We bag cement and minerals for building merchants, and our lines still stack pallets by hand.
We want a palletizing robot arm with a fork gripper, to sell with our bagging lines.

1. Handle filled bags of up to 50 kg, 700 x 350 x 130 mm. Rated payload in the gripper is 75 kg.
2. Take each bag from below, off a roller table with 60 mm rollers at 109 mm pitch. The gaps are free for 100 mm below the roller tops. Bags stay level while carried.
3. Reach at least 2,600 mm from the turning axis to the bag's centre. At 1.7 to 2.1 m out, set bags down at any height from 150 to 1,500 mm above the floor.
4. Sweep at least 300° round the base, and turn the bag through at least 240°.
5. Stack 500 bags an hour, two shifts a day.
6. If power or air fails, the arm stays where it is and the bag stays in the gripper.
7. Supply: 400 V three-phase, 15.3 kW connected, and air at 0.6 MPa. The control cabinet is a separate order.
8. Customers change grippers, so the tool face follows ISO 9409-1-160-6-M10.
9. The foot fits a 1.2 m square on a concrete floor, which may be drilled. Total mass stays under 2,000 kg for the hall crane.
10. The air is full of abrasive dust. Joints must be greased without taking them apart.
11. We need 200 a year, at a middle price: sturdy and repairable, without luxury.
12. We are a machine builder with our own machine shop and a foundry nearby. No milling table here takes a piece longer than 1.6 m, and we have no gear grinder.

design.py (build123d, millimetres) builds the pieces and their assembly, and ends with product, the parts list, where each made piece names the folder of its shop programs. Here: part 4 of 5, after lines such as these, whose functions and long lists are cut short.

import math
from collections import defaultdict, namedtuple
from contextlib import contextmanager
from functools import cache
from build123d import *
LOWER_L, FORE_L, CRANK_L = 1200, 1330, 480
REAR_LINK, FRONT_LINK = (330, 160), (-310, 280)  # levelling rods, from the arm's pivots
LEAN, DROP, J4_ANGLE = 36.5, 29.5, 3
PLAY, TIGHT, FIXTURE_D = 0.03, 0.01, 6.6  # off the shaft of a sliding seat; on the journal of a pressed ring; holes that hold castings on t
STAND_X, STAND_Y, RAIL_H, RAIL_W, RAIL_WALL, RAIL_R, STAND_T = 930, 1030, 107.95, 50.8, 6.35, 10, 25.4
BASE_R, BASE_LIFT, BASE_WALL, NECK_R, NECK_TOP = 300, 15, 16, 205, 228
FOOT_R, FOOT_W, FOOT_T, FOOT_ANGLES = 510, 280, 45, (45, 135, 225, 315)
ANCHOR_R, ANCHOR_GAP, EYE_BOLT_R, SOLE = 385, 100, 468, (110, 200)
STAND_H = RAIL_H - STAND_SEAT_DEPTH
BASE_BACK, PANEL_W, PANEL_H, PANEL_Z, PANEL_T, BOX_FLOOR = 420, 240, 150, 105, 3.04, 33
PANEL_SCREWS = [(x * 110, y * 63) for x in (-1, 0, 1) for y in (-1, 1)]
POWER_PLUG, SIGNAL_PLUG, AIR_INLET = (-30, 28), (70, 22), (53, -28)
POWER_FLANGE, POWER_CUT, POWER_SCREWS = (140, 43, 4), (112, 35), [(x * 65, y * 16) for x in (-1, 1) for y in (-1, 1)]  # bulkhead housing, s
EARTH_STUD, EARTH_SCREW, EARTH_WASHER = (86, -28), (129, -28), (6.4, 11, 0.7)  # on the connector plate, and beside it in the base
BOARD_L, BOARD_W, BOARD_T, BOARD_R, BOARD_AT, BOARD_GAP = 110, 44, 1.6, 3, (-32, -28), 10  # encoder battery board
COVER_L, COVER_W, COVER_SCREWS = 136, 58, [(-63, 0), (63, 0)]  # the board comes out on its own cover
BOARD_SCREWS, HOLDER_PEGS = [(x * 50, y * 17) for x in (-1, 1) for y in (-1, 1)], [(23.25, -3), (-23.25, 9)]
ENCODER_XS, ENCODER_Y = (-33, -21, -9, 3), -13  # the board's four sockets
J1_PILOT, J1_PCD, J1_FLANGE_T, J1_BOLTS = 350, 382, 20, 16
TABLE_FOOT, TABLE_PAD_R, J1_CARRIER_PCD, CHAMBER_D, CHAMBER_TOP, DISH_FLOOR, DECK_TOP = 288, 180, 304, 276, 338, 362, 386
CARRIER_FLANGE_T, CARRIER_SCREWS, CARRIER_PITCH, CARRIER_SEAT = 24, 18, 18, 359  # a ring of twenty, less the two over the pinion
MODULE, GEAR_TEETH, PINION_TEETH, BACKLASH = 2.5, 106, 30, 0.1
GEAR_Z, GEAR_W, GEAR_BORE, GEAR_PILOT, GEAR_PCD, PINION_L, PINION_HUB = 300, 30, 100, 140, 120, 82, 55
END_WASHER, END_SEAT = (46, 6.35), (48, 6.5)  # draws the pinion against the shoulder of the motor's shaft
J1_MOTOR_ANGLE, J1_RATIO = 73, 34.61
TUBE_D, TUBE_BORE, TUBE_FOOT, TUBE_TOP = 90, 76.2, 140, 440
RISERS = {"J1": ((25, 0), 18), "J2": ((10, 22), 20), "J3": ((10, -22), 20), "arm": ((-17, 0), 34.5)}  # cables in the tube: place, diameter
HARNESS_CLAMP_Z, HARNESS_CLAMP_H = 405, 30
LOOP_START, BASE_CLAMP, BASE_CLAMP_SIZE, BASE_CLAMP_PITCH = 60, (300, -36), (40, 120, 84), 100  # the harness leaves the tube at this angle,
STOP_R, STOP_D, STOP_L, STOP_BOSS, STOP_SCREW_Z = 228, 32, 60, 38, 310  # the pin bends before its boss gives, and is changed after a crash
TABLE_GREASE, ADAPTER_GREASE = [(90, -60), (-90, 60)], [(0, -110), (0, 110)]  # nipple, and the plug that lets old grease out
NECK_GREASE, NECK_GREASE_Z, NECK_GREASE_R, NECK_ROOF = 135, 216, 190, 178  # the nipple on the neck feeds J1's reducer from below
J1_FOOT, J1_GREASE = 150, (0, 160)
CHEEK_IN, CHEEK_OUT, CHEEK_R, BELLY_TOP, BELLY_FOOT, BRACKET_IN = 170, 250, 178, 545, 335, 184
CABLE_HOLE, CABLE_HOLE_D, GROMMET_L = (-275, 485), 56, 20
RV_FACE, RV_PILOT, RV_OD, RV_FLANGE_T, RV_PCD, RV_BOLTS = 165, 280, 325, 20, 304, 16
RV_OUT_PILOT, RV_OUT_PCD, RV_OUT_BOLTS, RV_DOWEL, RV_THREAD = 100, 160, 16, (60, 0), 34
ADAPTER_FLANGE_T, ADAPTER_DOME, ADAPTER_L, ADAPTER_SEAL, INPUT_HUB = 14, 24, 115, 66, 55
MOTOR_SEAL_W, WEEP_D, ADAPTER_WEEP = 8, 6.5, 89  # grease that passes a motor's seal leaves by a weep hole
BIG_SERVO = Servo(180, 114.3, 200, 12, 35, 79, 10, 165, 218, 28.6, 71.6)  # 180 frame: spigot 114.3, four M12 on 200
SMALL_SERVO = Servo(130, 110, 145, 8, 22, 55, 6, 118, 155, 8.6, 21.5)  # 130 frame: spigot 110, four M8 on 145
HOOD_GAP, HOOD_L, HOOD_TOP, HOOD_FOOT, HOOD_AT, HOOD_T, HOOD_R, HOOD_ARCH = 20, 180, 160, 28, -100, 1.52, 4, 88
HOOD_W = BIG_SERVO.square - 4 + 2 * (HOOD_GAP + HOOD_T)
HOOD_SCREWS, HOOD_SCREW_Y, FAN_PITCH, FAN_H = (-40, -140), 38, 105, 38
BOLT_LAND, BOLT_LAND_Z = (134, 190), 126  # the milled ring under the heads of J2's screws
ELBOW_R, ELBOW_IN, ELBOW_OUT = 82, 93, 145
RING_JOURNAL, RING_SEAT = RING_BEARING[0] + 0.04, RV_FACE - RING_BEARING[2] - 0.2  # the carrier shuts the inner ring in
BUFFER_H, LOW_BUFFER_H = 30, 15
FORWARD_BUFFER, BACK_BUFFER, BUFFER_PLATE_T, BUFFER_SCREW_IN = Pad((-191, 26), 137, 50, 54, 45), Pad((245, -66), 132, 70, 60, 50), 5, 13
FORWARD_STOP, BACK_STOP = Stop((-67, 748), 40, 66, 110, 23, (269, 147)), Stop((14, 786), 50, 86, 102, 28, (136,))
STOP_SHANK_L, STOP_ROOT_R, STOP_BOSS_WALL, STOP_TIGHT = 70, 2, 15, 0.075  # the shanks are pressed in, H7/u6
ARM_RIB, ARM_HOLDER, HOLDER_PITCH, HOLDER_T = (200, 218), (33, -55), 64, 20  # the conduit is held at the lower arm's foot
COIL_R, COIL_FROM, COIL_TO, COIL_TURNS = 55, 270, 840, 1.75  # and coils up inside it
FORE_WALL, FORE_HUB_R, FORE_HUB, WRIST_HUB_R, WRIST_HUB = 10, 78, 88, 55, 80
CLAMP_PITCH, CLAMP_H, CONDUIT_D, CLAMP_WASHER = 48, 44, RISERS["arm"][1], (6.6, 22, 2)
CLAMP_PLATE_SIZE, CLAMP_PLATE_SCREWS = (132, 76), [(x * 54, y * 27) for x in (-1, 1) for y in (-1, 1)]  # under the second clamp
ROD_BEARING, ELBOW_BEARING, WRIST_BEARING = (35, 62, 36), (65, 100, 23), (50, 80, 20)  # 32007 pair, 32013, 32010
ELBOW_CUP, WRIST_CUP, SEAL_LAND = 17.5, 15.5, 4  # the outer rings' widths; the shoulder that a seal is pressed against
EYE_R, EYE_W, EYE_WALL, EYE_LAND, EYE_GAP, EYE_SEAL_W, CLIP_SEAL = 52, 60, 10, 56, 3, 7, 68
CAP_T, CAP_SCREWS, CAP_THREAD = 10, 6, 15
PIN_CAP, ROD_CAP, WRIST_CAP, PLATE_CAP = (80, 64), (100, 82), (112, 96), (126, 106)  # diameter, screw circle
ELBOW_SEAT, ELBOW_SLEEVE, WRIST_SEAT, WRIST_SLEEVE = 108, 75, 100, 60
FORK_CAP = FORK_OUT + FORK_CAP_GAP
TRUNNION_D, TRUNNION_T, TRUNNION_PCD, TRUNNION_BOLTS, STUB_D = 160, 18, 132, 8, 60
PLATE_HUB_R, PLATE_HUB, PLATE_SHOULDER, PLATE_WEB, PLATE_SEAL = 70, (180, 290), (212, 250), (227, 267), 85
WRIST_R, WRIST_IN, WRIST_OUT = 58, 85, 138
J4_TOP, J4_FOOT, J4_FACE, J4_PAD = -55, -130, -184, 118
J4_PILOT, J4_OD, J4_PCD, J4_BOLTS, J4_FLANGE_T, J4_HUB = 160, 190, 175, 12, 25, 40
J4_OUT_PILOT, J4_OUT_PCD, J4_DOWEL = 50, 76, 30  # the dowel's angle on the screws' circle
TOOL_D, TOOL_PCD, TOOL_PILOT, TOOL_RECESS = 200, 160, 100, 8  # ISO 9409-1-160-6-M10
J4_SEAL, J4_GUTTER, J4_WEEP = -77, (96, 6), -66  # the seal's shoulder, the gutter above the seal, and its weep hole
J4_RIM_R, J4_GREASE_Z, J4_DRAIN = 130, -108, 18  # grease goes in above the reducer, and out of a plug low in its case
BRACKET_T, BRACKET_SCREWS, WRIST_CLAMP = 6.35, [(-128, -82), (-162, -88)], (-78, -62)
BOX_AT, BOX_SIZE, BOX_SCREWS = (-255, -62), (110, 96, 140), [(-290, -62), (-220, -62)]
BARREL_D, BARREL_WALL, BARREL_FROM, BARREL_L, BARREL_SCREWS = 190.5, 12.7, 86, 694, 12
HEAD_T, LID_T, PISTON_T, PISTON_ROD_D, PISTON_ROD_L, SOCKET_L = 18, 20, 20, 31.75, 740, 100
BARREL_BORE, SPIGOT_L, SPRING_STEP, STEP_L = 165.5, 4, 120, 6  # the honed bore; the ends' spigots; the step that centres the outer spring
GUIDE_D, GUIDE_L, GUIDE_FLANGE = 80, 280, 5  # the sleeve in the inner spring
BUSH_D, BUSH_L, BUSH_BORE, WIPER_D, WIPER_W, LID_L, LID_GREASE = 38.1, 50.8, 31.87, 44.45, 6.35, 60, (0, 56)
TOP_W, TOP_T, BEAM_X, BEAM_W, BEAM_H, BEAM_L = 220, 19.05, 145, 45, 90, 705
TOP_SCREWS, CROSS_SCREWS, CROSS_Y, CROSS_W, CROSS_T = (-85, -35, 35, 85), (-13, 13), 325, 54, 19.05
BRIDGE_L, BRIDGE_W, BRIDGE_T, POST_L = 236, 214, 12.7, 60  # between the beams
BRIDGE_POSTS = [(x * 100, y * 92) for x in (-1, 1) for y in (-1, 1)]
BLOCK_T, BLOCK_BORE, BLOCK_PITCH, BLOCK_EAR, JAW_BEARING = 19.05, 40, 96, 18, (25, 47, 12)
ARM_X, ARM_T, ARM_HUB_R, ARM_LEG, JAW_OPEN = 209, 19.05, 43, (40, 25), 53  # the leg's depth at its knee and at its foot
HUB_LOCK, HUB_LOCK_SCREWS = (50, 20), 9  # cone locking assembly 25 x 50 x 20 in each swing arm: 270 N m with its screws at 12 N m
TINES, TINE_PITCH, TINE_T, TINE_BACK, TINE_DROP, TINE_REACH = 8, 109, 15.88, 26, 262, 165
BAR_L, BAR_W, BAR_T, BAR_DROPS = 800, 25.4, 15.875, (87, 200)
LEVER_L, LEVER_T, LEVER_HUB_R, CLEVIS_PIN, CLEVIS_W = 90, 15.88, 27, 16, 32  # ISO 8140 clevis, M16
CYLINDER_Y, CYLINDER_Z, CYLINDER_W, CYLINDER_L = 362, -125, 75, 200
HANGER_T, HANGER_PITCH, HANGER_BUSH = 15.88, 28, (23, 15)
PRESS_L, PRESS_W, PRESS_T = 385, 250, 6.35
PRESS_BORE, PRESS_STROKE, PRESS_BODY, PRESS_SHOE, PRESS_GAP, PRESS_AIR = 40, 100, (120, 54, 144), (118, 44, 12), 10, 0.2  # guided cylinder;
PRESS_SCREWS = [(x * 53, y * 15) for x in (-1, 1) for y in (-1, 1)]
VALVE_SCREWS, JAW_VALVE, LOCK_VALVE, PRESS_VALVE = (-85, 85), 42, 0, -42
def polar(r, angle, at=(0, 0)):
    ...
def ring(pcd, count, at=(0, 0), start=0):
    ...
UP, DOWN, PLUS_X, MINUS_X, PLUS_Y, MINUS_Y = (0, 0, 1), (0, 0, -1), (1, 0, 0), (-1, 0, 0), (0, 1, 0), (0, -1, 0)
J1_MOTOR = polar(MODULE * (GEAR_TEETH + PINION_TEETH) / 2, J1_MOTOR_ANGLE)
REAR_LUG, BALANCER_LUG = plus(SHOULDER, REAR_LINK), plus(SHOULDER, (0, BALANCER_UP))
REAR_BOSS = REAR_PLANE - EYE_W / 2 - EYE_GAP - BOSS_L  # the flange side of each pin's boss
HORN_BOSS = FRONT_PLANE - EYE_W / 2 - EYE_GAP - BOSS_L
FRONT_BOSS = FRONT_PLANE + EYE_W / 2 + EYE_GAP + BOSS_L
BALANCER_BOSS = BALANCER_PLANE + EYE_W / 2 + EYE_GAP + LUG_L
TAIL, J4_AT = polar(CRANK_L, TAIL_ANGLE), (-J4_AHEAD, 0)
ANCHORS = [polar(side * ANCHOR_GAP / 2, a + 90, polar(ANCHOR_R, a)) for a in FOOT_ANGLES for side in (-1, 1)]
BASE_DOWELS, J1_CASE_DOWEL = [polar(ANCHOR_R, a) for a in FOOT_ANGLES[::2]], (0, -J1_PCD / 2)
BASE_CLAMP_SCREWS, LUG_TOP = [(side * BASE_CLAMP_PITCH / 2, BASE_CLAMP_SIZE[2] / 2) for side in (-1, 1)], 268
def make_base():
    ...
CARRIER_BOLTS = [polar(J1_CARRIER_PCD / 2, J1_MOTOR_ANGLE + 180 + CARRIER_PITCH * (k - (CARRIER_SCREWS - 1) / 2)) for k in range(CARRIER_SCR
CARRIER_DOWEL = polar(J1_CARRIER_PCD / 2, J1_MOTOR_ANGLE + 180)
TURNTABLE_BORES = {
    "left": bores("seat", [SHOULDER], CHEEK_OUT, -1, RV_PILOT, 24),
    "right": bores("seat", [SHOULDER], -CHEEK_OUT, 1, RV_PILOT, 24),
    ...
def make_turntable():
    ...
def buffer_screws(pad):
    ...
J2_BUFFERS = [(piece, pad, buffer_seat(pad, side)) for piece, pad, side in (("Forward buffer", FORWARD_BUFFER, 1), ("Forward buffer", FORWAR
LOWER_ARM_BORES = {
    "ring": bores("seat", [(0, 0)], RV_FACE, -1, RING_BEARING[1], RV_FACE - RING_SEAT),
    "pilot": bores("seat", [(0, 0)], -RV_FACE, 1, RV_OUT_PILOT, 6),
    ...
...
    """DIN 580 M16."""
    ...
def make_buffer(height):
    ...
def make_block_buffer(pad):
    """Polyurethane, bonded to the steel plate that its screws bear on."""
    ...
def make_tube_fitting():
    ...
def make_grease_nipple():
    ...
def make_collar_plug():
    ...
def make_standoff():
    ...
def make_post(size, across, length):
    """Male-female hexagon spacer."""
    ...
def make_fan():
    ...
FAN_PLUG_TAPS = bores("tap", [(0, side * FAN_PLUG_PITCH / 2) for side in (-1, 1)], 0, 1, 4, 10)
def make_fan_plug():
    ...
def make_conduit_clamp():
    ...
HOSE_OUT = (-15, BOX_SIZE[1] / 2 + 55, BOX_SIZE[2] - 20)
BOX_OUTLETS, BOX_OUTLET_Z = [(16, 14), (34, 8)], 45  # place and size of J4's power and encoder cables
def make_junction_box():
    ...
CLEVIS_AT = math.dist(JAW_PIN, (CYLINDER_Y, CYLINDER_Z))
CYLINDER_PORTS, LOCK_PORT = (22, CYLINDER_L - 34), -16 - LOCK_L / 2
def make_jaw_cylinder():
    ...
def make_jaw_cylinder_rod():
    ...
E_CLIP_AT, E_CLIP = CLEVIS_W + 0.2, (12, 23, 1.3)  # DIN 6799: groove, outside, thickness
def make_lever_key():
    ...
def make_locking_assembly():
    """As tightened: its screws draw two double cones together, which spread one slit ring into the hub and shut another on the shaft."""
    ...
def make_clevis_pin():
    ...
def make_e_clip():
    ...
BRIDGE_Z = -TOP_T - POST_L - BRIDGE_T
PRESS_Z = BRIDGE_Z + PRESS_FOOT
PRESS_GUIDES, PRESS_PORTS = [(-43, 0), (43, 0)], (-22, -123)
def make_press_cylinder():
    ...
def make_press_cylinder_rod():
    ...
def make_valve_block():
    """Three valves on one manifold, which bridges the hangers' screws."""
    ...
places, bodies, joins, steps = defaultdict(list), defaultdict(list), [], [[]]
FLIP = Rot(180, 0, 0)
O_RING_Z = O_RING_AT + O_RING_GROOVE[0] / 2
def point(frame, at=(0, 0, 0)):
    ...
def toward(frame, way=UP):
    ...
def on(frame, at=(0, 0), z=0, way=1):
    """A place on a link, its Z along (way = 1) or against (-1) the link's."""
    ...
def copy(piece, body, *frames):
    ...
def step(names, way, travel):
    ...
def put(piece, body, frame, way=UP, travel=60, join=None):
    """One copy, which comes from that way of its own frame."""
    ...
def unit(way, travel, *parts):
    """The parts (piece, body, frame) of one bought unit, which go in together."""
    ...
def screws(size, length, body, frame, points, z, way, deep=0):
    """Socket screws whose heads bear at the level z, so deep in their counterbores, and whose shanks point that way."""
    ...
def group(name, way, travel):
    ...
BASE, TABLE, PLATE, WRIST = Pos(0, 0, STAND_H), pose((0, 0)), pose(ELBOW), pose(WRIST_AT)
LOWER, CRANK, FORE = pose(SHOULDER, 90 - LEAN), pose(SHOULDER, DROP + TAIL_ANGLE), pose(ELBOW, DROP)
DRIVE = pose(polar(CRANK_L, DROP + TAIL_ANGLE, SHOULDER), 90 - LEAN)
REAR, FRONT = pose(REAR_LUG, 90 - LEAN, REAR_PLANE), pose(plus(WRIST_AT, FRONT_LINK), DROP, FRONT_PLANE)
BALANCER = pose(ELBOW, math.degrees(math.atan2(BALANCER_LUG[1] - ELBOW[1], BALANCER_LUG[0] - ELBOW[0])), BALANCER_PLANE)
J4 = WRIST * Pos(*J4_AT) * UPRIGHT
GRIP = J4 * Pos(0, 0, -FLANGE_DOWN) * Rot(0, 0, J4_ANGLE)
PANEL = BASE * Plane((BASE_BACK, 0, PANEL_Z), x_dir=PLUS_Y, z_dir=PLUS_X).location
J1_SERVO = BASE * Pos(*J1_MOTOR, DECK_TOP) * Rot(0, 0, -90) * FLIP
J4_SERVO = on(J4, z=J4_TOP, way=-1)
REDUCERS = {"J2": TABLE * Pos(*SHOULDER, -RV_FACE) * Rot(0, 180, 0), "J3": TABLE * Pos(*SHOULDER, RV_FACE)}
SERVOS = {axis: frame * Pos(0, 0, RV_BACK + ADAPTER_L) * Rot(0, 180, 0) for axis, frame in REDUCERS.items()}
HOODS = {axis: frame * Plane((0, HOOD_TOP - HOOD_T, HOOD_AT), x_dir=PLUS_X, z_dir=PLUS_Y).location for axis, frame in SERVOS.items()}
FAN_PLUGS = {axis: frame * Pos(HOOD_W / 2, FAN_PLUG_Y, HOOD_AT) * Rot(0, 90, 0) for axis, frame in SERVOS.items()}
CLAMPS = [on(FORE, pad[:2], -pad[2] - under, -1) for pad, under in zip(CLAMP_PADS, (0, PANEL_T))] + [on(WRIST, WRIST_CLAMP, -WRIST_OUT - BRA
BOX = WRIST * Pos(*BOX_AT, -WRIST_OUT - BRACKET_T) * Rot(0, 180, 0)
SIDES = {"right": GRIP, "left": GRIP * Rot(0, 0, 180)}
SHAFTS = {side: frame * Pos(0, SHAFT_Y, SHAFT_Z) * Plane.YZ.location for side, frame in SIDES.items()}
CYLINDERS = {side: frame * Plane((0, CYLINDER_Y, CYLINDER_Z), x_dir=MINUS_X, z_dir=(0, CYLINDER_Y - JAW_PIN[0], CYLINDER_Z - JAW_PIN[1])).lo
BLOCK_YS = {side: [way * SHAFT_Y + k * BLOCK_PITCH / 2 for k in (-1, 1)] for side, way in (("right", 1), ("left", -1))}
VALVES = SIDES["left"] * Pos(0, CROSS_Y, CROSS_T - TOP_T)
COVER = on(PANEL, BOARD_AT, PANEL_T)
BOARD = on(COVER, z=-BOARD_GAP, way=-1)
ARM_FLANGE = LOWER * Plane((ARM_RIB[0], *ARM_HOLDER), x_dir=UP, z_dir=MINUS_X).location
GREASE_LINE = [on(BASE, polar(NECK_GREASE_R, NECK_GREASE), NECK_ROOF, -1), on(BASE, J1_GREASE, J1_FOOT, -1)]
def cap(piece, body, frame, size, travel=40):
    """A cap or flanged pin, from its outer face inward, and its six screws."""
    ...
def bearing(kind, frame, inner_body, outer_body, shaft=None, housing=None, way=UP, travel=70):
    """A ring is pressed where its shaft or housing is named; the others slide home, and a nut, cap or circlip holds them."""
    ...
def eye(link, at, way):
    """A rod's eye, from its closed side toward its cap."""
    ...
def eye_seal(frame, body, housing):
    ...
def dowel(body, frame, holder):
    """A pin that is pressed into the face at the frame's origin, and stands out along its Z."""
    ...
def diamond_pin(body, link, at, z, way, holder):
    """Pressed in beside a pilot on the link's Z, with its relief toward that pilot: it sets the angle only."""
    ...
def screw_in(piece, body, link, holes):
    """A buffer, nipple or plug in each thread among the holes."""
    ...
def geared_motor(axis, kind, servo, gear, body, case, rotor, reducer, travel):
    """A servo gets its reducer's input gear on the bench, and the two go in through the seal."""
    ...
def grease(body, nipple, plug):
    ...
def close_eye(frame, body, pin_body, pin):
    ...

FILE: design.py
def fit_base():
    with group("stand", UP, 200):
        deck = put("Stand plate", "base", Pos(0, 0, STAND_H - STAND_FACE))
        for piece, reach, angle in (("Stand end rail", STAND_X, 0), ("Stand side rail", STAND_Y, 90), ("Stand end rail", STAND_X, 180), ("Stand side rail", STAND_Y, 270)):
            put(piece, "base", Rot(0, 0, angle) * Pos((reach - RAIL_W) / 2, 0, RAIL_H / 2) * Rot(90, 0, 0), PLUS_X, 80, (deck, "weld"))  # MIG
        joins.extend([f"Stand end rail-{a}", f"Stand side rail-{b}", "weld"] for a in (1, 2) for b in (1, 2))
    for at in BASE_DOWELS:
        dowel("base", on(BASE, at), deck)
    with group("base", UP, 100):
        base = put("Base", "base", BASE)
        put("Grease nipple", "base", BASE * Rot(0, 0, NECK_GREASE) * Pos(NECK_R + 0.6, 0, NECK_GREASE_Z) * ALONG, UP, 12)
        put("Tube fitting", "base", GREASE_LINE[0], UP, 200)
        diamond_pin("base", BASE, J1_CASE_DOWEL, NECK_TOP, 1, base)
    step(copy("Washer M20", "base", *(on(BASE, p, FOOT_T) for p in ANCHORS)), UP, 20)
    screws(20, 70, "base", BASE, ANCHORS, FOOT_T + 3, -1)
    step(copy("Eye bolt", "base", *(on(BASE, polar(EYE_BOLT_R, a), FOOT_T) * Rot(0, 0, a) for a in FOOT_ANGLES)), UP, 35)
    seat = on(BASE, BASE_CLAMP, BOX_FLOOR)
    steps[-1].append({"put": copy("Base clamp", "base", seat), "path": [[0, 0, 25], [160, 0, 0]]})
    screws(8, 55, "base", seat * Plane.YZ.location, BASE_CLAMP_SCREWS, BASE_CLAMP_SIZE[0] / 2, -1)
    with group("connector plate", PLUS_X, 80):
        put("Connector plate", "base", PANEL)
        put("Power plug", "base", on(PANEL, POWER_PLUG, PANEL_T), UP, 20)
        screws(4, 10, "base", on(PANEL, POWER_PLUG), POWER_SCREWS, PANEL_T + POWER_FLANGE[2], -1)
        for piece, nut, at in (("Signal plug", "Plug nut", SIGNAL_PLUG), ("Air inlet", "Inlet nut", AIR_INLET)):
            put(piece, "base", on(PANEL, at, PANEL_T), UP, 20)
            put(nut, "base", on(PANEL, at, 0, -1), UP, 20)
        screws(6, 16, "base", PANEL, [EARTH_STUD], PANEL_T, -1)
        put("Toothed washer", "base", on(PANEL, EARTH_STUD, 0, -1), UP, 20)
        put("Earth nut", "base", on(PANEL, EARTH_STUD, -EARTH_WASHER[2], -1), UP, 20)
    screws(6, 12, "base", PANEL, PANEL_SCREWS, PANEL_T, -1)
    put("Toothed washer", "base", on(PANEL, EARTH_SCREW), UP, 20)
    screws(6, 12, "base", PANEL, [EARTH_SCREW], EARTH_WASHER[2], -1)
    with group("battery", PLUS_X, 50):
        put("Battery cover", "base", COVER)
        step(copy("Standoff", "base", *(on(COVER, p, 0, -1) for p in BOARD_SCREWS)), MINUS_X, 20)
        screws(3, 6, "base", COVER, BOARD_SCREWS, PANEL_T, -1)
        put("Battery board", "base", BOARD, UP, 20)
        screws(3, 6, "base", BOARD, BOARD_SCREWS, BOARD_T, -1)
    screws(4, 10, "base", COVER, COVER_SCREWS, PANEL_T, -1)

def fit_j1():
    # J1's motor rides on the turntable, so one turn of J1 takes one turn less of the centre gear than the reducer's ratio
    gear = BASE * Rot(0, 0, J1_MOTOR_ANGLE - 180 / GEAR_TEETH)
    with group("J1 reducer", UP, 160):
        _, carrier, _ = unit(UP, 200, ("J1 reducer case", "base", BASE), ("J1 reducer carrier", "turntable", BASE), ("J1 reducer input", "J1 gear", gear))
        put("Lip seal 90x110x12", "turntable", on(BASE, z=J1_FOOT), DOWN, 20, (carrier, "press"))
        put("Tube fitting", "base", GREASE_LINE[1], UP, 12)
        put("O-ring 270x3.55", "turntable", on(BASE, z=TABLE_FOOT + O_RING_Z), UP, 20)
    screws(12, 40, "base", BASE, ring(J1_PCD, J1_BOLTS, start=180 / J1_BOLTS), NECK_TOP + J1_FLANGE_T, -1)
    put("Centre gear", "J1 gear", on(gear, z=GEAR_Z), UP, 30)
    screws(8, 30, "J1 gear", gear, ring(GEAR_PCD, 6), GEAR_Z + GEAR_W - 8, -1)
    with group("turntable", UP, 120):
        table = put("Turntable", "turntable", TABLE)
        put("Stop pin", "turntable", on(BASE, (-STOP_R, 0)), UP, DISH_FLOOR - STOP_PIN.z0 + 5)
        put("Set screw M8x8", "turntable", BASE * Pos(-STOP_R - (STOP_D - PLAY) / 2 - 8, 0, STOP_SCREW_Z) * Rot(0, -90, 0), UP, 15)
        for way in (1, -1):
            put("Grommet", "turntable", on(TABLE, CABLE_HOLE, way * (CHEEK_OUT - 4), way), UP, 30, (table, "press"))
        cap("Rod pin", "turntable", on(TABLE, REAR_LUG, REAR_BOSS - CAP_T), PIN_CAP, 125)
        cap("Balancer pin", "turntable", on(TABLE, BALANCER_LUG, BALANCER_BOSS + CAP_T, -1), PIN_CAP, 115)
        for piece, stop, way in (("Stop block", FORWARD_STOP, 1), ("Stop block", FORWARD_STOP, -1), ("Back stop block", BACK_STOP, 1)):
            put(piece, "turntable", on(TABLE, stop.at, way * CHEEK_IN, way) * Rot(0, 0, way * stop.facing[way < 0]), DOWN, STOP_SHANK_L + 5, (table, "press"))
        diamond_pin("turntable", BASE, CARRIER_DOWEL, TABLE_FOOT, -1, table)
        screw_in("Buffer", "turntable", TABLE, TURNTABLE_BORES["buffer"])
    steps[-1].append({"put": copy("Screw M12x90", "turntable", *(on(BASE, p, CARRIER_SEAT) for p in CARRIER_BOLTS)), "path": [[0, 0, 240], [500, 0, 0]]})  # class 10.9, 110 N m
    with group("harness tube", UP, 250):
        tube = put("Harness tube", "turntable", BASE)
        put("Tube bush", "turntable", BASE, DOWN, 25, (tube, "press"))
        put("Harness clamp", "turntable", on(BASE, z=HARNESS_CLAMP_Z), UP, 45, (tube, "press"))
    joins.append([tube, table, "press"])
    grease("turntable", *(on(BASE, p, DISH_FLOOR) for p in TABLE_GREASE))
    pinion = BASE * Pos(*J1_MOTOR, GEAR_Z) * Rot(0, 0, J1_MOTOR_ANGLE + 180)
    with group("J1 motor", UP, 130):
        unit(UP, 100, ("Servo case", "turntable", J1_SERVO), ("Servo rotor", "J1 rotor", on(pinion, z=DECK_TOP - GEAR_Z, way=-1)))
        put("J1 pinion", "J1 rotor", pinion, DOWN, 80)
        washer = on(pinion, z=END_SEAT[1] - END_WASHER[1])
        put("Pinion washer", "J1 rotor", washer, DOWN, 15)
        put("Countersunk screw M8x25", "J1 rotor", washer * FLIP, UP, 30)
    screws(12, 35, "turntable", J1_SERVO, ring(BIG_SERVO.pcd, 4, start=45), -SERVO_FLANGE_T, 1)


def fit_lower_arm():
    with group("lower arm", toward(TABLE, (*polar(1, 110), 0)), 480):
        arm = put("Lower arm", "lower arm", LOWER)
        screw_in("Low buffer", "lower arm", LOWER, LOWER_ARM_BORES["fold buffers"] + LOWER_ARM_BORES["stretch buffer"])
        for piece, pad, seat in J2_BUFFERS:
            put(piece, "lower arm", LOWER * seat.location, UP, 20)
            screws(6, 16, "lower arm", LOWER * seat.location, buffer_screws(pad), BUFFER_PLATE_T, -1, pad.height)
        put("Conduit flange", "lower arm", ARM_FLANGE, UP, 400)
        screws(6, 35, "lower arm", ARM_FLANGE, HOLDER_SCREWS, HOLDER_T, -1)
    return arm


def fit_crank():
    """It goes in through the arch once J2's screws are tight, and the ring bearing follows it through the left cheek."""
    crank = copy("Crank", "crank", CRANK)[0]
    steps[-1].append({"put": [crank], "path": [[62 * v for v in toward(CRANK, DOWN)], [150 * v for v in toward(LOWER, MINUS_Y)], [450, 0, 0]]})
    bearing("Ring", on(LOWER, z=RING_SEAT), "crank", "lower arm", crank, travel=120)
    return crank


def fit_shoulder():
    # The carriers' screws are class 12.9, at 280 N m; J2's are driven through the left cheek, and J3's from the motor's side
    for axis, fit, body, link, way, carrier, length, head in (("J2", fit_lower_arm, "lower arm", LOWER, -1, "Shoulder reducer carrier", 70, BOLT_LAND_Z),
                                                              ("J3", fit_crank, "crank", CRANK, 1, "Crank reducer carrier", 120, RV_FACE + RV_HEADS)):
        frame, servo, hood = REDUCERS[axis], SERVOS[axis], HOODS[axis]
        diamond_pin(body, link, RV_DOWEL, way * RV_FACE, way, fit())
        unit(toward(frame), 130, ("Shoulder reducer case", "turntable", frame), (carrier, body, on(link, z=way * RV_FACE, way=way)))
        screws(16, length, body, link, ring(RV_OUT_PCD, RV_OUT_BOLTS), way * head, -1)
        put("O-ring 274x3.55", "turntable", on(frame, z=RV_BACK + O_RING_Z), UP, 20)
        with group(f"{axis} adapter", toward(frame), 130):
            adapter = put("Motor adapter", "turntable", on(frame, z=RV_BACK))
            put("Lip seal 55x80x8", "turntable", on(frame, z=RV_BACK + ADAPTER_SEAL + MOTOR_SEAL_W, way=-1), DOWN, 60, (adapter, "press"))  # lip toward the grease
            grease("turntable", *(on(frame, p, RV_BACK + ADAPTER_DOME) for p in ADAPTER_GREASE))
        screws(12, 60, "turntable", frame, ring(RV_PCD, RV_BOLTS, start=180 / RV_BOLTS), RV_BACK + ADAPTER_FLANGE_T, -1)
        geared_motor(axis, "Servo", BIG_SERVO, "Shoulder reducer input", "turntable", servo, on(frame, z=RV_BACK + ADAPTER_L, way=-1), frame, 200)
        screws(12, 35, "turntable", servo, ring(BIG_SERVO.pcd, 4, start=45), -SERVO_FLANGE_T, 1)
        flanks = [servo * Rot(0, side * 90, 0) for side in (1, -1)]
        spots = [[(-side * z, HOOD_SCREW_Y) for z in HOOD_SCREWS] for side in (1, -1)]
        for flank, points in zip(flanks, spots):
            step(copy("Hood post", "turntable", *(on(flank, p, HOOD_W / 2 - HOOD_T - HOOD_GAP) for p in points)), toward(flank), 15)
        with group(f"{axis} hood", UP, 150):
            put("Fan hood", "turntable", hood)
            put("Fan plug", "turntable", FAN_PLUGS[axis], UP, 20)
            screws(4, 10, "turntable", FAN_PLUGS[axis], [h.at[:2] for h in FAN_PLUG_TAPS], -HOOD_T, 1)
            put("Fan", "turntable", hood, DOWN, 140)
            screws(4, 10, "turntable", hood, FAN_SCREWS, HOOD_T, -1)
        for flank, points in zip(flanks, spots):
            screws(6, 12, "turntable", flank, points, HOOD_W / 2, -1)


def fit_pivot(kind, link, at, body, housing, end, hub, cheek, seat, size, seal, nut, shim):
    """A shaft clamped in the forearm by spacers, cones and locknuts; a shim behind each cup sets the bearings."""
    put(f"{kind} shaft", "forearm", on(link, at, -end), UP, 2 * end + 20)
    for way in (1, -1):
        put(f"{kind} spacer", "forearm", on(link, at, way * hub, way), UP, 70)
        put(seal, body, on(link, at, way * (cheek + SEAL_LAND), way), UP, 60, (housing, "press"))
        bearing(kind, on(link, at, way * seat, way), "forearm", body)
        put(nut, "forearm", on(link, at, way * (seat + size[2]), way), UP, 30)
        put(shim, body, on(link, at, way * (seat + size[2]), way), UP, 30)


def fit_forearm():
    put("Forearm", "forearm", FORE, (*polar(1, 90 - LEAN - DROP), 0), 300)
    fit_pivot("Elbow", LOWER, (LOWER_L, 0), "lower arm", "Lower arm-1", ELBOW_END, FORE_HUB, ELBOW_IN, ELBOW_SEAT, ELBOW_BEARING, "Lip seal 75x100x10", "Locknut KM13", "Shim 90x100")
    for piece, way in (("Plate trunnion", 1), ("Balancer trunnion", -1)):
        frame = on(LOWER, (LOWER_L, 0), way * ELBOW_OUT, way) * Rot(0, 0, 90 - 90 * way)  # both nipples face the rear
        put(piece, "lower arm", frame, UP, 30)
        screws(10, 25, "lower arm", frame, ring(TRUNNION_PCD, TRUNNION_BOLTS), TRUNNION_T - 10, -1)
        screw_in("Grease nipple", "lower arm", frame, TRUNNION_PORT)
    screw_in("Drain plug", "lower arm", LOWER, LOWER_ARM_BORES["vents"])
    with group("drive rod", toward(DRIVE, MINUS_Y), 200):
        link, cones = put("Drive rod", "drive rod", DRIVE), []
        for x, body in ((0, "crank"), (LOWER_L, "forearm")):
            frame = eye(DRIVE, (x, 0), 1)
            eye_seal(frame, "drive rod", link)
            cones.append(bearing("Rod", frame * Pos(0, 0, EYE_WALL), body, "drive rod")[0])
            put("Shim 55x62", "drive rod", frame * Pos(0, 0, EYE_WALL + ROD_BEARING[2]), UP, 25)
            put("Circlip", "drive rod", on(DRIVE, (x, 0), CLIP_Z + 0.05), UP, 20, (link, "snap"))
            put("Lip seal 45x68x7", "drive rod", frame * Pos(0, 0, EYE_W - EYE_SEAL_W), UP, 15, (link, "press"))  # lip outward, to let old grease pass
        screw_in("Grease nipple", "drive rod", DRIVE, DRIVE_ROD_BORES["grease"])
    for frame, at, body, cone in ((CRANK, (CRANK_L, 0), "crank", cones[0]), (FORE, TAIL, "forearm", cones[1])):
        joins.append([cone, cap("Fork pin", body, on(frame, at, -FORK_CAP - CAP_T), ROD_CAP, 115), "press"])
        put("Shim 35x44", body, on(frame, at, FORK_SEAT + ROD_BEARING[2] - CAP_T - FORK_CAP), UP, 50)
        cap("Fork sleeve", body, on(frame, at, FORK_CAP + CAP_T, -1), ROD_CAP, 50)


def fit_wrist():
    with group("wrist", MINUS_X, 200):
        housing = put("Wrist housing", "wrist", WRIST)
        put("Lip seal 40x60x8", "wrist", on(J4, z=J4_SEAL + MOTOR_SEAL_W, way=-1), DOWN, 30, (housing, "press"))  # lip toward the grease
        screw_in("Drain plug", "wrist", WRIST, WRIST_BORES["vents"])
        put("Grease nipple", "wrist", J4 * Pos(J4_RIM_R, 0, J4_GREASE_Z) * ALONG, UP, 12)
        face, turned = on(J4, z=J4_FACE), on(GRIP, z=TOOL_T)
        with group("J4 reducer", DOWN, 130):
            unit(UP, 100, ("Wrist reducer case", "wrist", face), ("Wrist reducer carrier", "gripper", turned))
            put("O-ring 154x3.55", "wrist", on(J4, z=J4_FOOT + O_RING_Z), UP, 20)
            put("Collar plug", "wrist", face * Plane(J4_PORT[0].at, z_dir=MINUS_X).location, UP, 12)
        screws(8, 40, "wrist", J4, ring(J4_PCD, J4_BOLTS, start=15), J4_FOOT - J4_FLANGE_T, 1)
        with group("tool flange", DOWN, 25):
            flange = put("Tool flange", "gripper", GRIP)
            diamond_pin("gripper", GRIP, J4_DOWEL_AT, TOOL_T, 1, flange)
            dowel("gripper", on(GRIP, TOOL_DOWEL_AT, 0, -1), flange)
        screws(10, 35, "gripper", GRIP, ring(J4_OUT_PCD, 6), TOOL_RECESS + 10, 1)
        geared_motor("J4", "Wrist servo", SMALL_SERVO, "Wrist reducer input", "wrist", J4_SERVO, J4_SERVO, face, 120)
        screws(8, 30, "wrist", J4_SERVO, ring(SMALL_SERVO.pcd, 4, start=45), -SERVO_FLANGE_T, 1)
    fit_pivot("Wrist", WRIST, (0, 0), "wrist", housing, WRIST_END, WRIST_HUB, WRIST_IN, WRIST_SEAT, WRIST_BEARING, "Lip seal 60x80x8", "Locknut KM10", "Shim 72x80")
    for way in (1, -1):
        cap("Wrist cap", "wrist", on(WRIST, z=way * (WRIST_OUT + CAP_T), way=-way), WRIST_CAP)
        put("Drain plug", "wrist", on(WRIST, z=way * (WRIST_OUT + CAP_T), way=way), UP, 12)
    put("Wrist bracket", "wrist", on(WRIST, z=-WRIST_OUT - BRACKET_T), DOWN, 30)
    screws(8, 20, "wrist", WRIST, BRACKET_SCREWS, -WRIST_OUT - BRACKET_T, 1)
    put("Junction box", "wrist", BOX, UP, 30)
    screws(6, 16, "wrist", WRIST, BOX_SCREWS, -WRIST_OUT - BRACKET_T - 10, 1)
    put("Clamp plate", "forearm", on(CLAMPS[1], z=-PANEL_T), UP, 30)
    screws(6, 12, "forearm", CLAMPS[1], CLAMP_PLATE_SCREWS, 0, -1)
    for frame, body, length in zip(CLAMPS, ("forearm", "forearm", "wrist"), (50, 50, 45)):
        put("Conduit clamp", body, frame, UP, 30)
        put("Clamp washer", body, on(frame, (0, CLAMP_PITCH / 2), CLAMP_H - 6 - CLAMP_WASHER[2]), UP, 15)
        screws(6, length, body, frame, clamp_screws((0, 0)), CLAMP_H - 6, -1)


def fit_levelling():
    horn_pin = cap("Rod pin", "wrist", on(WRIST, FRONT_LINK, HORN_BOSS - CAP_T), PIN_CAP, 125)
    horn_eye, plate_eye = eye(FRONT, (0, 0), 1), eye(FRONT, (FORE_L, 0), -1)
    with group("front rod", MINUS_Y, 80):
        front = put("Front rod", "front rod", FRONT)
        for frame in (horn_eye, plate_eye):
            eye_seal(frame, "front rod", front)
    close_eye(horn_eye, "front rod", "wrist", horn_pin)
    with group("elbow plate", MINUS_Y, 130):
        plate_name = put("Elbow plate", "elbow plate", PLATE)
        bearing("Wrist", on(PLATE, z=PLATE_SHOULDER[0] - WRIST_BEARING[2]), "lower arm", "elbow plate", housing=plate_name, way=DOWN, travel=45)
        bearing("Wrist", on(PLATE, z=PLATE_NUT, way=-1), "lower arm", "elbow plate", housing=plate_name, way=DOWN)
        put("Lip seal 60x85x8", "elbow plate", on(PLATE, z=PLATE_HUB[0]), DOWN, 15, (plate_name, "press"))
        screw_in("Drain plug", "elbow plate", PLATE, ELBOW_PLATE_BORES["vent"])
        front_pin = cap("Rod pin", "elbow plate", on(PLATE, FRONT_LINK, FRONT_BOSS + CAP_T, -1), PIN_CAP, 125)
        rear_pin = cap("Rod pin", "elbow plate", on(PLATE, REAR_LINK, REAR_BOSS - CAP_T), PIN_CAP, 125)
    put("Locknut KM10", "lower arm", on(PLATE, z=PLATE_NUT), UP, 30)
    cap("Plate cap", "elbow plate", on(PLATE, z=PLATE_HUB[1] + CAP_T, way=-1), PLATE_CAP)
    put("Drain plug", "elbow plate", on(PLATE, z=PLATE_HUB[1] + CAP_T), UP, 12)
    close_eye(plate_eye, "front rod", "elbow plate", front_pin)
    eyes = [eye(REAR, (x, 0), 1) for x in (0, LOWER_L)]
    with group("rear rod", MINUS_Y, 80):
        rear = put("Rear rod", "rear rod", REAR)
        for frame in eyes:
            eye_seal(frame, "rear rod", rear)
    close_eye(eyes[0], "rear rod", "turntable", "Rod pin-1")
    close_eye(eyes[1], "rear rod", "elbow plate", rear_pin)


def fit_balancer():
    axis, foot, end = BALANCER * ALONG, BALANCER * Pos(BALANCER_L, 0), LID_AT
    eyes, outside = (eye(BALANCER, (0, 0), -1), eye(foot, (0, 0), -1)), on(axis, z=end + LID_T, way=-1)
    with group("balancer", PLUS_Y, 80):
        lid = put("Balancer lid", "balancer", outside)
        put("Bronze bush", "balancer", on(outside, z=WIPER_W), DOWN, 65, (lid, "press"))
        put("Rod wiper", "balancer", on(outside, z=WIPER_W, way=-1), UP, 15, (lid, "press"))  # lip outward
        put("Grease nipple", "balancer", on(outside, LID_GREASE, way=-1), UP, 12)
        put("Piston rod", "balancer rod", on(axis, z=PISTON_AT), UP, 620)
        for piece, seats in (("Inner spring", INNER_SEATS), ("Outer spring", OUTER_SEATS)):
            put(piece, "balancer", on(axis, z=seats[0]), DOWN, 650)
        put("Spring guide", "balancer rod", on(axis, z=PISTON_AT + STEP_L), DOWN, GUIDE_L + 20)
        put("Piston", "balancer rod", on(axis, z=PISTON_AT - PISTON_T), DOWN, 30)
        steps[-1].append({"put": copy("Guide band", "balancer rod", on(axis, z=PISTON_AT - PISTON_T + BAND_GROOVE[1])), "in_place": "wound"})
        screws(16, 50, "balancer rod", axis, [(0, 0)], PISTON_AT - PISTON_T, 1)
        put("Balancer barrel", "balancer", on(axis, z=BARREL_FROM), DOWN, 700)
        screws(6, 35, "balancer", axis, BARREL_RING, end + LID_T, -1)
        head = put("Balancer head", "balancer", BALANCER, MINUS_X, 30)
        screws(6, 30, "balancer", axis, BARREL_RING, BARREL_FROM - HEAD_T, 1)
        put("Stud M16x60", "balancer rod", on(axis, z=BALANCER_L - SOCKET_L + 30), UP, 40)
        lower_eye = put("Balancer eye", "balancer rod", foot, PLUS_X, 40)
        eye_seal(eyes[0], "balancer", head)
        eye_seal(eyes[1], "balancer rod", lower_eye)
    close_eye(eyes[0], "balancer", "lower arm", "Balancer trunnion-1")
    close_eye(eyes[1], "balancer rod", "turntable", "Balancer pin-1")


def fit_jaw(side):
    body, shaft = f"{side} jaw", SHAFTS[side]
    jaw = shaft * Rot(0, 0, JAW_OPEN)
    spindle = put("Jaw shaft", body, jaw)
    put("Lever key", body, jaw * KEY_SEAT, UP, 15)
    put("Jaw lever", body, jaw, UP, 280, (spindle, "press"))
    screw_in("Grease nipple", body, jaw, JAW_LEVER_BORES["grease"])
    for way in (1, -1):
        frame = shaft * Rot(0, 90 + 90 * way, 0) * Pos(0, 0, -BEAM_X - BLOCK_T / 2)
        with group(f"{side} block {2 - (way > 0)}", toward(frame, DOWN), 100):
            housing = put("Bearing block", "gripper", frame)
            bearing("Jaw", on(frame, z=BLOCK_T - JAW_BEARING[2]), body, "gripper", spindle, housing, travel=20)
        hub = on(jaw, z=way * (ARM_X - HUB_LOCK[1] / 2), way=way)
        lock = put("Locking assembly", body, hub, UP, 40, (spindle, "clamp"))
        put("Swing arm", body, on(jaw, z=way * ARM_X - ARM_T / 2), (0, 0, way), 40, (lock, "clamp"))
    bars = [jaw * Pos(TINE_BACK + BAR_T / 2, -drop) * Rot(0, 0, -90) for drop in BAR_DROPS]
    step(copy("Tine bar", body, *bars), toward(jaw, MINUS_X), 20)
    screws(8, 30, body, jaw * ALONG, [(x, -drop) for x in (-ARM_X, ARM_X) for drop in BAR_DROPS], TINE_BACK, 1)
    step(copy("Tine", body, *(on(jaw, z=x - TINE_T / 2) for x in TINE_XS)), toward(jaw, MINUS_X), 20)
    screws(6, 30, body, jaw * ALONG, [(x, -drop) for x in TINE_XS for drop in BAR_DROPS], ARM_FACE, -1)


def fit_beams():
    cross_ys = [side * CROSS_Y + y for side in (-1, 1) for y in CROSS_SCREWS]
    for k, x in enumerate((-BEAM_X, BEAM_X)):
        with group(f"beam {k + 1}", UP, 30):
            put("Gripper beam", "gripper", GRIP * Pos(x, 0, -TOP_T - BEAM_H / 2) * Rot(90, 0, 0))
            step(copy("Slot nut", "gripper", *(on(GRIP, (x, y), -TOP_T - SLOT_LIP) for y in [*TOP_SCREWS, *cross_ys]),
                      *(on(GRIP, (x, y), SLOT_LIP - TOP_T - BEAM_H, -1) for ys in BLOCK_YS.values() for y in ys)), toward(GRIP, PLUS_Y), BEAM_L + 20)

def fit_cylinder(side):
    frame, cylinder, piston = SIDES[side], CYLINDERS[side], f"{side} cylinder rod"
    bar, clevis = on(frame, (0, CROSS_Y), -TOP_T), cylinder * Pos(-CLEVIS_W / 2, 0, -CLEVIS_AT) * ALONG
    with group(f"{side} cylinder", toward(frame, PLUS_Y), 80):
        unit(UP, 50, ("Jaw cylinder", f"{side} cylinder", cylinder), ("Jaw cylinder rod", piston, cylinder))
        for way in (1, -1):
            pivot = on(frame * Pos(0, CYLINDER_Y, CYLINDER_Z) * Plane.YZ.location, z=way * HANGER_X)
            with group(f"{side} hanger {2 - (way > 0)}", toward(pivot, (0, 0, way)), 25):
                hanger = put("Cylinder hanger", "gripper", on(pivot, z=-HANGER_T / 2))
                put("Hanger bush", "gripper", on(pivot, z=-HANGER_BUSH[1] / 2), UP, 20, (hanger, "press"))
                screw_in("Grease nipple", "gripper", on(pivot, z=-HANGER_T / 2), HANGER_GREASE)
        put("Cross bar", "gripper", bar, UP, 20)
        screws(8, 35, "gripper", bar, HANGER_SCREWS, CROSS_T, -1)
    screws(8, 30, "gripper", bar, beam_screws(CROSS_SCREWS), CROSS_T, -1)
    pin = put("Clevis pin", piston, clevis, DOWN, 42)
    put("E-clip", piston, on(clevis, z=E_CLIP_AT) * Rot(0, 0, -90), MINUS_X, 25, (pin, "snap"))


def fit_gripper():
    with group("top plate", DOWN, 30):
        top = put("Top plate", "gripper", on(GRIP, z=-TOP_T))
        put("Centring ring", "gripper", on(GRIP, z=-TOOL_RECESS), UP, 20, (top, "press"))
    screws(10, 35, "gripper", GRIP, TOOL_SCREWS, -TOP_T, 1)
    with group("gripper", toward(GRIP, DOWN), 60):
        for k, side in enumerate(SIDES):
            with group(f"{side} jaw", DOWN, 40):
                fit_jaw(side)
            if k == 0:
                fit_beams()
            screws(8, 30, "gripper", GRIP, beam_screws(BLOCK_YS[side]), -TOP_T - BEAM_H - BLOCK_EAR, 1)
            fit_cylinder(side)
        put("Valve block", "gripper", VALVES, UP, 30)
        screws(5, 30, "gripper", VALVES, [(x, 0) for x in VALVE_SCREWS], 24, -1)
    screws(8, 30, "gripper", GRIP, beam_screws(TOP_SCREWS), 0, -1)
    step(copy("Bridge post", "gripper", *(on(GRIP, p, -TOP_T, -1) for p in BRIDGE_POSTS)), DOWN, 120)
    press = on(GRIP, z=BRIDGE_Z)
    with group("press", DOWN, 250):
        put("Bridge", "gripper", press)
        unit(DOWN, 30, ("Press cylinder", "gripper", press), ("Press cylinder rod", "press plate", press))
        screws(8, 25, "gripper", press, PRESS_SCREWS, BRIDGE_T, -1)
    screws(8, 25, "gripper", press, BRIDGE_POSTS, 0, 1)
    put("Press plate", "press plate", on(GRIP, z=PRESS_Z - PRESS_T), DOWN, 30)
    step(copy("Countersunk screw M8x16", "press plate", *(on(GRIP, p, PRESS_Z - PRESS_T, -1) for p in PRESS_SCREWS)), DOWN, 20)


def cable(d, finish, *runs):
    """Runs are (body, frame, points in that frame)."""
    spots = [(body, Vector(point(frame, p))) for body, frame, *points in runs for p in points]
    ways = [(b[1] - a[1]).normalized() for a, b in zip(spots, spots[1:])]
    return {"d": d, "finish": finish, "through": [[body, list(p), [round(v, 3) for v in (ways[max(k - 1, 0)] + ways[min(k, len(ways) - 1)]).normalized()]] for k, (body, p) in enumerate(spots)]}


LOOP_R, LOOP_Z = 105, 42  # the bundle's bend under the tube, and its level there; then its middle line round the base: x, y, z, heading
LOOP = [(52, 91, 42, LOOP_START), (58, 168, 42, 112), (-5, 228, 44, 162), (-95, 208, 46, 218), (-160, 110, 48, 252), (-176, 0, 50, 270), (-158, -110, 52, 292), (-75, -196, 54, 334),
        (50, -196, 58, 22), (135, -125, 64, 44), (205, -62, 72, 30)]


def harness():
    black, red, blue, earth, cables = "black rubber", "#d8402a plastic", "#2f6fb0 plastic", "#7fae2e plastic", []
    power, encoder = servo_plugs(BIG_SERVO)
    below = lambda plug, by: (plug[0], plug[1] - by, plug[2])
    clamped = lambda at, x: (BASE_CLAMP[0] + x, BASE_CLAMP[1] + lying(at)[0], BOX_FLOOR + BASE_CLAMP_SIZE[2] / 2 + lying(at)[1])

    def riser(name, pole=None):
        """From the power plug through the base's clamp, once round the base, and up J1's tube to the clamp at its top: 1.4 m that twist, 120 degrees a metre."""
        at, rising = RISERS[name][0], []
        flat = [(*polar(lying(at)[0], heading + 90, (x, y)), z + lying(at)[1]) for x, y, z, heading in LOOP[::-1]]
        for slope, roll in ((65, -30), (30, 15), (0, LOOP_START)):
            left, up = lying(at, roll)
            out, down = polar(up - LOOP_R, slope)
            rising.append((*polar(left, LOOP_START + 90, polar(LOOP_R + out, LOOP_START)), LOOP_Z + LOOP_R + down))
        plug = [("base", PANEL, (POWER_PLUG[0] + pole, POWER_PLUG[1], -12))] if pole is not None else []
        return [*plug, ("base", BASE, clamped(at, 24), clamped(at, -24), *flat, *rising), ("turntable", BASE, (*at, HARNESS_CLAMP_Z - 60), (*at, HARNESS_CLAMP_Z - 5), (*at, TUBE_TOP + 5))]
    for start, d, out in ((POWER_PLUG, 26, 98), (SIGNAL_PLUG, 18, 55)):
        cables.append(cable(d, black, ("base", PANEL, (*start, out), (start[0], start[1] - 10, out + 45), (start[0], -60, out + 90), (start[0], -170, out + 110),
                                       (start[0], -PANEL_Z - STAND_H + d / 2 + 1, out + 190))))
    cables.append(cable(5, earth, ("base", PANEL, (POWER_PLUG[0] + 50, POWER_PLUG[1], -12), (30, 20, -45), (70, -8, -55), (*EARTH_STUD, -32), (*EARTH_STUD, -12))))
    cables.append(cable(5, earth, ("base", PANEL, (EARTH_STUD[0] + 4, EARTH_STUD[1], PANEL_T + 3), (108, EARTH_STUD[1], 16), (EARTH_SCREW[0] - 4, EARTH_SCREW[1], 3))))
    cables.append(cable(6, "clear plastic", ("base", GREASE_LINE[0], (0, 0, 16), (0, 0, 42)), ("base", BASE, (-105, 142, 112), (-30, 156, 104)), ("base", GREASE_LINE[1], (0, 0, 30), (0, 0, 16))))
    cables.append(cable(RISERS["J1"][1], black, *riser("J1", -42), ("turntable", BASE, (58, 6, 492), (130, 28, 480), (215, 65, 462), (285, 118, 490)), ("turntable", J1_SERVO, below(power, 50), power)))
    cables.append(cable(8, black, ("turntable", BASE, (215, 65, 462), (248, 110, 532)), ("turntable", J1_SERVO, below(encoder, 30), encoder)))
    for axis, side, pole in (("J2", 1, 22), ("J3", -1, -21)):
        servo, (x, z) = SERVOS[axis], CABLE_HOLE
        cables.append(cable(RISERS[axis][1], black, *riser(axis, pole), ("turntable", BASE, (4, side * 38, 488), (-24, side * 84, 496), (-110, side * 116, 470), (x + 62, side * 122, z - 18), (x + 10, side * 168, z - 6), (x, side * 215, z), (x, side * 255, z), (x + 5, side * 330, 525)),
                            ("turntable", servo, (0, -128, -40), (0, -165, -95), below(power, 22), power)))
        cables.append(cable(8, black, ("turntable", servo, (0, -128, -40), (24, -150, -100), (14, -168, -160), below(encoder, 18), encoder)))
        cables.append(cable(8, black, ("turntable", FAN_PLUGS[axis], (0, -54, 12), (0, -130, 8)), ("turntable", servo, (98, -105, -80), (30, -130, -45))))
        cables.append(cable(4, black, ("turntable", HOODS[axis], (60, 0, 8 - FAN_H), (76, 0, -FAN_H)), ("turntable", FAN_PLUGS[axis], (0, 0, -14), (0, 0, 0))))
    through_clamp = lambda body, frame, way: (body, frame, (way * 28, 0, CLAMP_H / 2), (-way * 28, 0, CLAMP_H / 2))
    turns = [(COIL_FROM + (COIL_TO - COIL_FROM) * k / (8 * COIL_TURNS), *polar(COIL_R, 45 * k - 90, (ARM_HOLDER[0], 0))) for k in range(1, int(8 * COIL_TURNS) + 1)]
    # The conduit, NW 29, coils in both arms and has 350 mm to give, of which the elbow takes 230 when it opens to 160 degrees
    conduit = [*riser("arm"), ("turntable", BASE, (-28, 2, 492), (-58, 8, 533), (-135, 22, 594)),
               ("lower arm", LOWER, (-15, -75, -36), (18, 0, -45), (100, 33, -53), (ARM_RIB[0] - HOLDER_T - 5, *ARM_HOLDER), (ARM_RIB[1] + 5, *ARM_HOLDER), *turns, (895, -16, -32), (958, 2, -32), (1012, 28, -16)),
               ("forearm", FORE, (-167, 5, -4), (-182, 60, -8), (-222, 106, -12), (-280, 128, -4), (-345, 127, 26), (-391, 95, 45), (-436, 63, 32), (-482, 50, 0), (-530, 60, -28),
                (-595, 80, -44), (-670, 82, -68), (-725, 77, -96)),
               through_clamp("forearm", CLAMPS[0], 1), through_clamp("forearm", CLAMPS[1], 1), ("forearm", FORE, (-1130, 36, -125), (-1225, -28, -172)),
               ("wrist", WRIST, (22, -74, -176)), through_clamp("wrist", CLAMPS[2], 1), ("wrist", BOX, (-BOX_SIZE[0] / 2 - 18, 0, CLAMP_H / 2))]
    cables.append(cable(CONDUIT_D, black, *conduit))
    mouth = lambda start, y, z: [("base", PANEL, (*start, -12), (*start, -36)), ("base", BASE, Vector(clamped(RISERS["arm"][0], 55)) + Vector(0, y, z))]
    cables.append(cable(12, blue, *mouth(AIR_INLET, 6, -4), *conduit))
    for start, plug, (x, d), at in zip((POWER_PLUG, SIGNAL_PLUG), servo_plugs(SMALL_SERVO), BOX_OUTLETS, ((-6, 2), (4, 7))):  # J4's power and encoder run in the conduit, as the air does
        cables.append(cable(d, black, *mouth(start, *at), *conduit, ("wrist", BOX, (-45, 0, CLAMP_H / 2), (x - 25, 0, 32), *((x, BOX_SIZE[1] / 2 + y, BOX_OUTLET_Z) for y in (-18, 2, 25))),
                            ("wrist", J4_SERVO, below(plug, 25), below(plug, -2))))
    cables.append(cable(18, black, ("wrist", BOX, HOSE_OUT), ("wrist", J4, (-25, 260, 95), (-62, 205, 150), (-102, 100, 162), (-130, -10, 129), (-152, -150, 66), (-114, -240, 21)),
                        ("gripper", J4, (-41, -300, -3), (56, -330, -16), (154, -360, -35), (249, -360, -65), (299, -360, -123), (296, -360, -178), (240, -340, -203)),
                        ("gripper", VALVES, (-150, 0, 24), (-95, 0, 15))))
    for port, press_port, finish, way in zip(CYLINDER_PORTS, PRESS_PORTS, (red, blue), (1, -1)):  # each valve's two outlets
        fitting, x = (0, CYLINDER_W / 2 + 20, port), JAW_VALVE + 14 * way
        cables.append(cable(8, finish, ("gripper", VALVES, (x, 14, 40), (x, 45, 40)), ("left cylinder", CYLINDERS["left"], (0, fitting[1] + 35, port), fitting)))
        cables.append(cable(8, finish, ("gripper", VALVES, (x, -14, 40), (x, -70, 20)), ("gripper", GRIP, *((-x, y, -50) for y in (-170, -60, 60, 170)), (-14 * way, 300, -48)),
                            ("right cylinder", CYLINDERS["right"], (12 * way, fitting[1] + 26, port - 25), fitting)))
        x, z = PRESS_VALVE - 14 * way, BRIDGE_Z + press_port
        cables.append(cable(8, finish, ("gripper", VALVES, (x, -14, 40), (x, -70, 20)), ("gripper", GRIP, (-x, -180, -50), (-x, -130, -105), (-x, -70, z), (-x, -PRESS_BODY[1] / 2, z))))
    lock = (0, CYLINDER_W / 2 + 20, LOCK_PORT)
    cables.append(cable(6, black, ("gripper", VALVES, (LOCK_VALVE + 6, -14, 40), (LOCK_VALVE + 6, -40, 36), (LOCK_VALVE + 6, -60, 8), (LOCK_VALVE + 4, -54, -24)), ("left cylinder", CYLINDERS["left"], (0, lock[1] + 16, lock[2] - 4), lock)))
    cables.append(cable(6, black, ("gripper", VALVES, (LOCK_VALVE - 6, -14, 40), (LOCK_VALVE - 6, -70, 20)), ("gripper", GRIP, *((6, y, -40) for y in (-170, -60, 60, 170)), (2, 285, -36)),
                        ("right cylinder", CYLINDERS["right"], (0, lock[1] + 14, lock[2] - 6), lock)))
    for k, x in enumerate(ENCODER_XS):  # long enough for the cover to come out
        pin = SIGNAL_PLUG[0] + 4 * k - 6
        cables.append(cable(3, black, ("base", BOARD, (x + 1.25, ENCODER_Y, 7), (x + 1.25, ENCODER_Y, 28)), ("base", PANEL, (10, -50 + 4 * k, -55), (pin + 20, -20, -70), (pin, 10, -38), (pin, 12, -13))))
    return cables


SCREWS = [(3, 6), (4, 10), (5, 30), (6, 12), (6, 16), (6, 30), (6, 35), (6, 45), (6, 50), (8, 20), (8, 25), (8, 30), (8, 35), (8, 40), (8, 55), (10, 25), (10, 35),
          (12, 35), (12, 40), (12, 60), (12, 90), (16, 50), (16, 70), (16, 120), (20, 70)]
SEALS = [(45, 62, 7), (45, 68, 7), (40, 60, 8), (55, 80, 8), (60, 80, 8), (60, 85, 8), (75, 100, 10), (90, 110, 12)]
SHIMS = [(35, 44), (55, 62), (72, 80), (90, 100)]


def all_of(piece, shape):
    return [place * shape for place in places[piece]]


if __name__ == "__main__":
    for stage in (fit_base, fit_j1, fit_shoulder, fit_forearm, fit_wrist, fit_levelling, fit_balancer, fit_gripper):
        stage()
    assembly = Compound(children=[
        *all_of("Stand plate", make_stand_plate()),  # Stand plate
        *all_of("Stand end rail", make_stand_end_rail()),  # Stand end rail
        *all_of("Stand side rail", make_stand_side_rail()),  # Stand side rail
        *all_of("Base", make_base()),  # Base
        *all_of("Connector plate", make_connector_plate()),  # Connector plate
        *all_of("Battery cover", make_battery_cover()),  # Battery cover
        *all_of("Battery board", make_battery_board()),  # Battery board
        *all_of("Turntable", make_turntable()),  # Turntable
        *all_of("Centre gear", make_centre_gear()),  # Centre gear
        *all_of("J1 pinion", make_j1_pinion()),  # J1 pinion
        *all_of("Pinion washer", make_pinion_washer()),  # Pinion washer
        *all_of("Harness tube", make_harness_tube()),  # Harness tube
        *all_of("Tube bush", make_tube_bush()),  # Tube bush
        *all_of("Stop pin", make_stop_pin()),  # Stop pin
        *all_of("Stop block", make_stop_block()),  # Stop block
        *all_of("Back stop block", make_back_stop_block()),  # Back stop block
        *all_of("Lower arm", make_lower_arm()),  # Lower arm
        *all_of("Crank", make_crank()),  # Crank
        *all_of("Motor adapter", make_motor_adapter()),  # Motor adapter
        *all_of("Fan hood", make_fan_hood()),  # Fan hood
        *all_of("Forearm", make_forearm()),  # Forearm
        *all_of("Elbow shaft", make_elbow_shaft()),  # Elbow shaft
        *all_of("Elbow spacer", make_elbow_spacer()),  # Elbow spacer
        *all_of("Plate trunnion", make_plate_trunnion()),  # Plate trunnion
        *all_of("Balancer trunnion", make_balancer_trunnion()),  # Balancer trunnion
        *all_of("Drive rod", make_drive_rod()),  # Drive rod
        *all_of("Fork pin", make_fork_pin()),  # Fork pin
        *all_of("Fork sleeve", make_fork_sleeve()),  # Fork sleeve
        *all_of("Elbow plate", make_elbow_plate()),  # Elbow plate
        *all_of("Plate cap", make_plate_cap()),  # Plate cap
        *all_of("Rear rod", make_rear_rod()),  # Rear rod
        *all_of("Front rod", make_front_rod()),  # Front rod
        *all_of("Rod pin", make_rod_pin()),  # Rod pin
        *all_of("Rod cap", make_rod_cap()),  # Rod cap
        *all_of("Wrist housing", make_wrist_housing()),  # Wrist housing
        *all_of("Wrist shaft", make_wrist_shaft()),  # Wrist shaft
        *all_of("Wrist spacer", make_wrist_spacer()),  # Wrist spacer
        *all_of("Wrist cap", make_wrist_cap()),  # Wrist cap
        *all_of("Wrist bracket", make_wrist_bracket()),  # Wrist bracket
        *all_of("Clamp plate", make_clamp_plate()),  # Clamp plate
        *all_of("Tool flange", make_tool_flange()),  # Tool flange
        *all_of("Centring ring", make_centring_ring()),  # Centring ring
        *all_of("Balancer head", make_balancer_head()),  # Balancer head
        *all_of("Balancer barrel", make_balancer_barrel()),  # Balancer barrel
        *all_of("Balancer lid", make_balancer_lid()),  # Balancer lid
        *all_of("Piston", make_piston()),  # Piston
        *all_of("Piston rod", make_piston_rod()),  # Piston rod
        *all_of("Outer spring", make_outer_spring()),  # Outer spring
        *all_of("Inner spring", make_inner_spring()),  # Inner spring
        *all_of("Spring guide", make_spring_guide()),  # Spring guide
        *all_of("Balancer eye", make_balancer_eye()),  # Balancer eye
        *all_of("Balancer pin", make_balancer_pin()),  # Balancer pin
        *all_of("Top plate", make_top_plate()),  # Top plate
        *all_of("Gripper beam", make_gripper_beam()),  # Gripper beam
        *all_of("Cross bar", make_cross_bar()),  # Cross bar
        *all_of("Cylinder hanger", make_cylinder_hanger()),  # Cylinder hanger
        *all_of("Bridge", make_bridge()),  # Bridge
        *all_of("Press plate", make_press_plate()),  # Press plate
        *all_of("Bearing block", make_bearing_block()),  # Bearing block
        *all_of("Jaw shaft", make_jaw_shaft()),  # Jaw shaft
        *all_of("Jaw lever", make_jaw_lever()),  # Jaw lever
        *all_of("Swing arm", make_swing_arm()),  # Swing arm
        *all_of("Tine bar", make_tine_bar()),  # Tine bar
        *all_of("Tine", make_tine()),  # Tine
        *all_of("J1 reducer case", make_j1_reducer_case()),  # J1 reducer case
        *all_of("J1 reducer carrier", make_j1_reducer_carrier()),  # J1 reducer carrier
        *all_of("J1 reducer input", make_j1_reducer_input()),  # J1 reducer input
        *all_of("Shoulder reducer case", make_shoulder_reducer_case()),  # Shoulder reducer case
        *all_of("Shoulder reducer carrier", make_shoulder_reducer_carrier()),  # Shoulder reducer carrier
        *all_of("Crank reducer carrier", make_crank_reducer_carrier()),  # Crank reducer carrier
        *all_of("Shoulder reducer input", make_shoulder_reducer_input()),  # Shoulder reducer input
        *all_of("Wrist reducer case", make_wrist_reducer_case()),  # Wrist reducer case
        *all_of("Wrist reducer carrier", make_wrist_reducer_carrier()),  # Wrist reducer carrier
        *all_of("Wrist reducer input", make_wrist_reducer_input()),  # Wrist reducer input
        *all_of("Jaw cylinder", make_jaw_cylinder()),  # Jaw cylinder
        *all_of("Jaw cylinder rod", make_jaw_cylinder_rod()),  # Jaw cylinder rod
        *all_of("Press cylinder", make_press_cylinder()),  # Press cylinder
        *all_of("Press cylinder rod", make_press_cylinder_rod()),  # Press cylinder rod
        *all_of("Valve block", make_valve_block()),  # Valve block
        *all_of("Fan", make_fan()),  # Fan
        *all_of("Fan plug", make_fan_plug()),  # Fan plug
        *all_of("Hood post", make_post(6, 10, HOOD_GAP)),  # Hood post
        *all_of("Bridge post", make_post(8, 13, POST_L)),  # Bridge post
        *all_of("Grommet", make_grommet()),  # Grommet
        *all_of("Clevis pin", make_clevis_pin()),  # Clevis pin
        *all_of("Lever key", make_lever_key()),  # Lever key
        *all_of("Locking assembly", make_locking_assembly()),  # Locking assembly
        *all_of("E-clip", make_e_clip()),  # E-clip
        *all_of("Conduit clamp", make_conduit_clamp()),  # Conduit clamp
        *all_of("Clamp washer", make_tube(*CLAMP_WASHER)),  # Clamp washer
        *all_of("Conduit flange", make_conduit_flange()),  # Conduit flange
        *all_of("Base clamp", make_base_clamp()),  # Base clamp
        *all_of("Junction box", make_junction_box()),  # Junction box
        *all_of("Eye bolt", make_eye_bolt()),  # Eye bolt
        *all_of("Buffer", make_buffer(BUFFER_H)),  # Buffer
        *all_of("Low buffer", make_buffer(LOW_BUFFER_H)),  # Low buffer
        *all_of("Forward buffer", make_block_buffer(FORWARD_BUFFER)),  # Forward buffer
        *all_of("Back buffer", make_block_buffer(BACK_BUFFER)),  # Back buffer
        *all_of("Grease nipple", make_grease_nipple()),  # Grease nipple
        *all_of("Collar plug", make_collar_plug()),  # Collar plug
        *all_of("Tube fitting", make_tube_fitting()),  # Tube fitting
        *all_of("Standoff", make_standoff()),  # Standoff
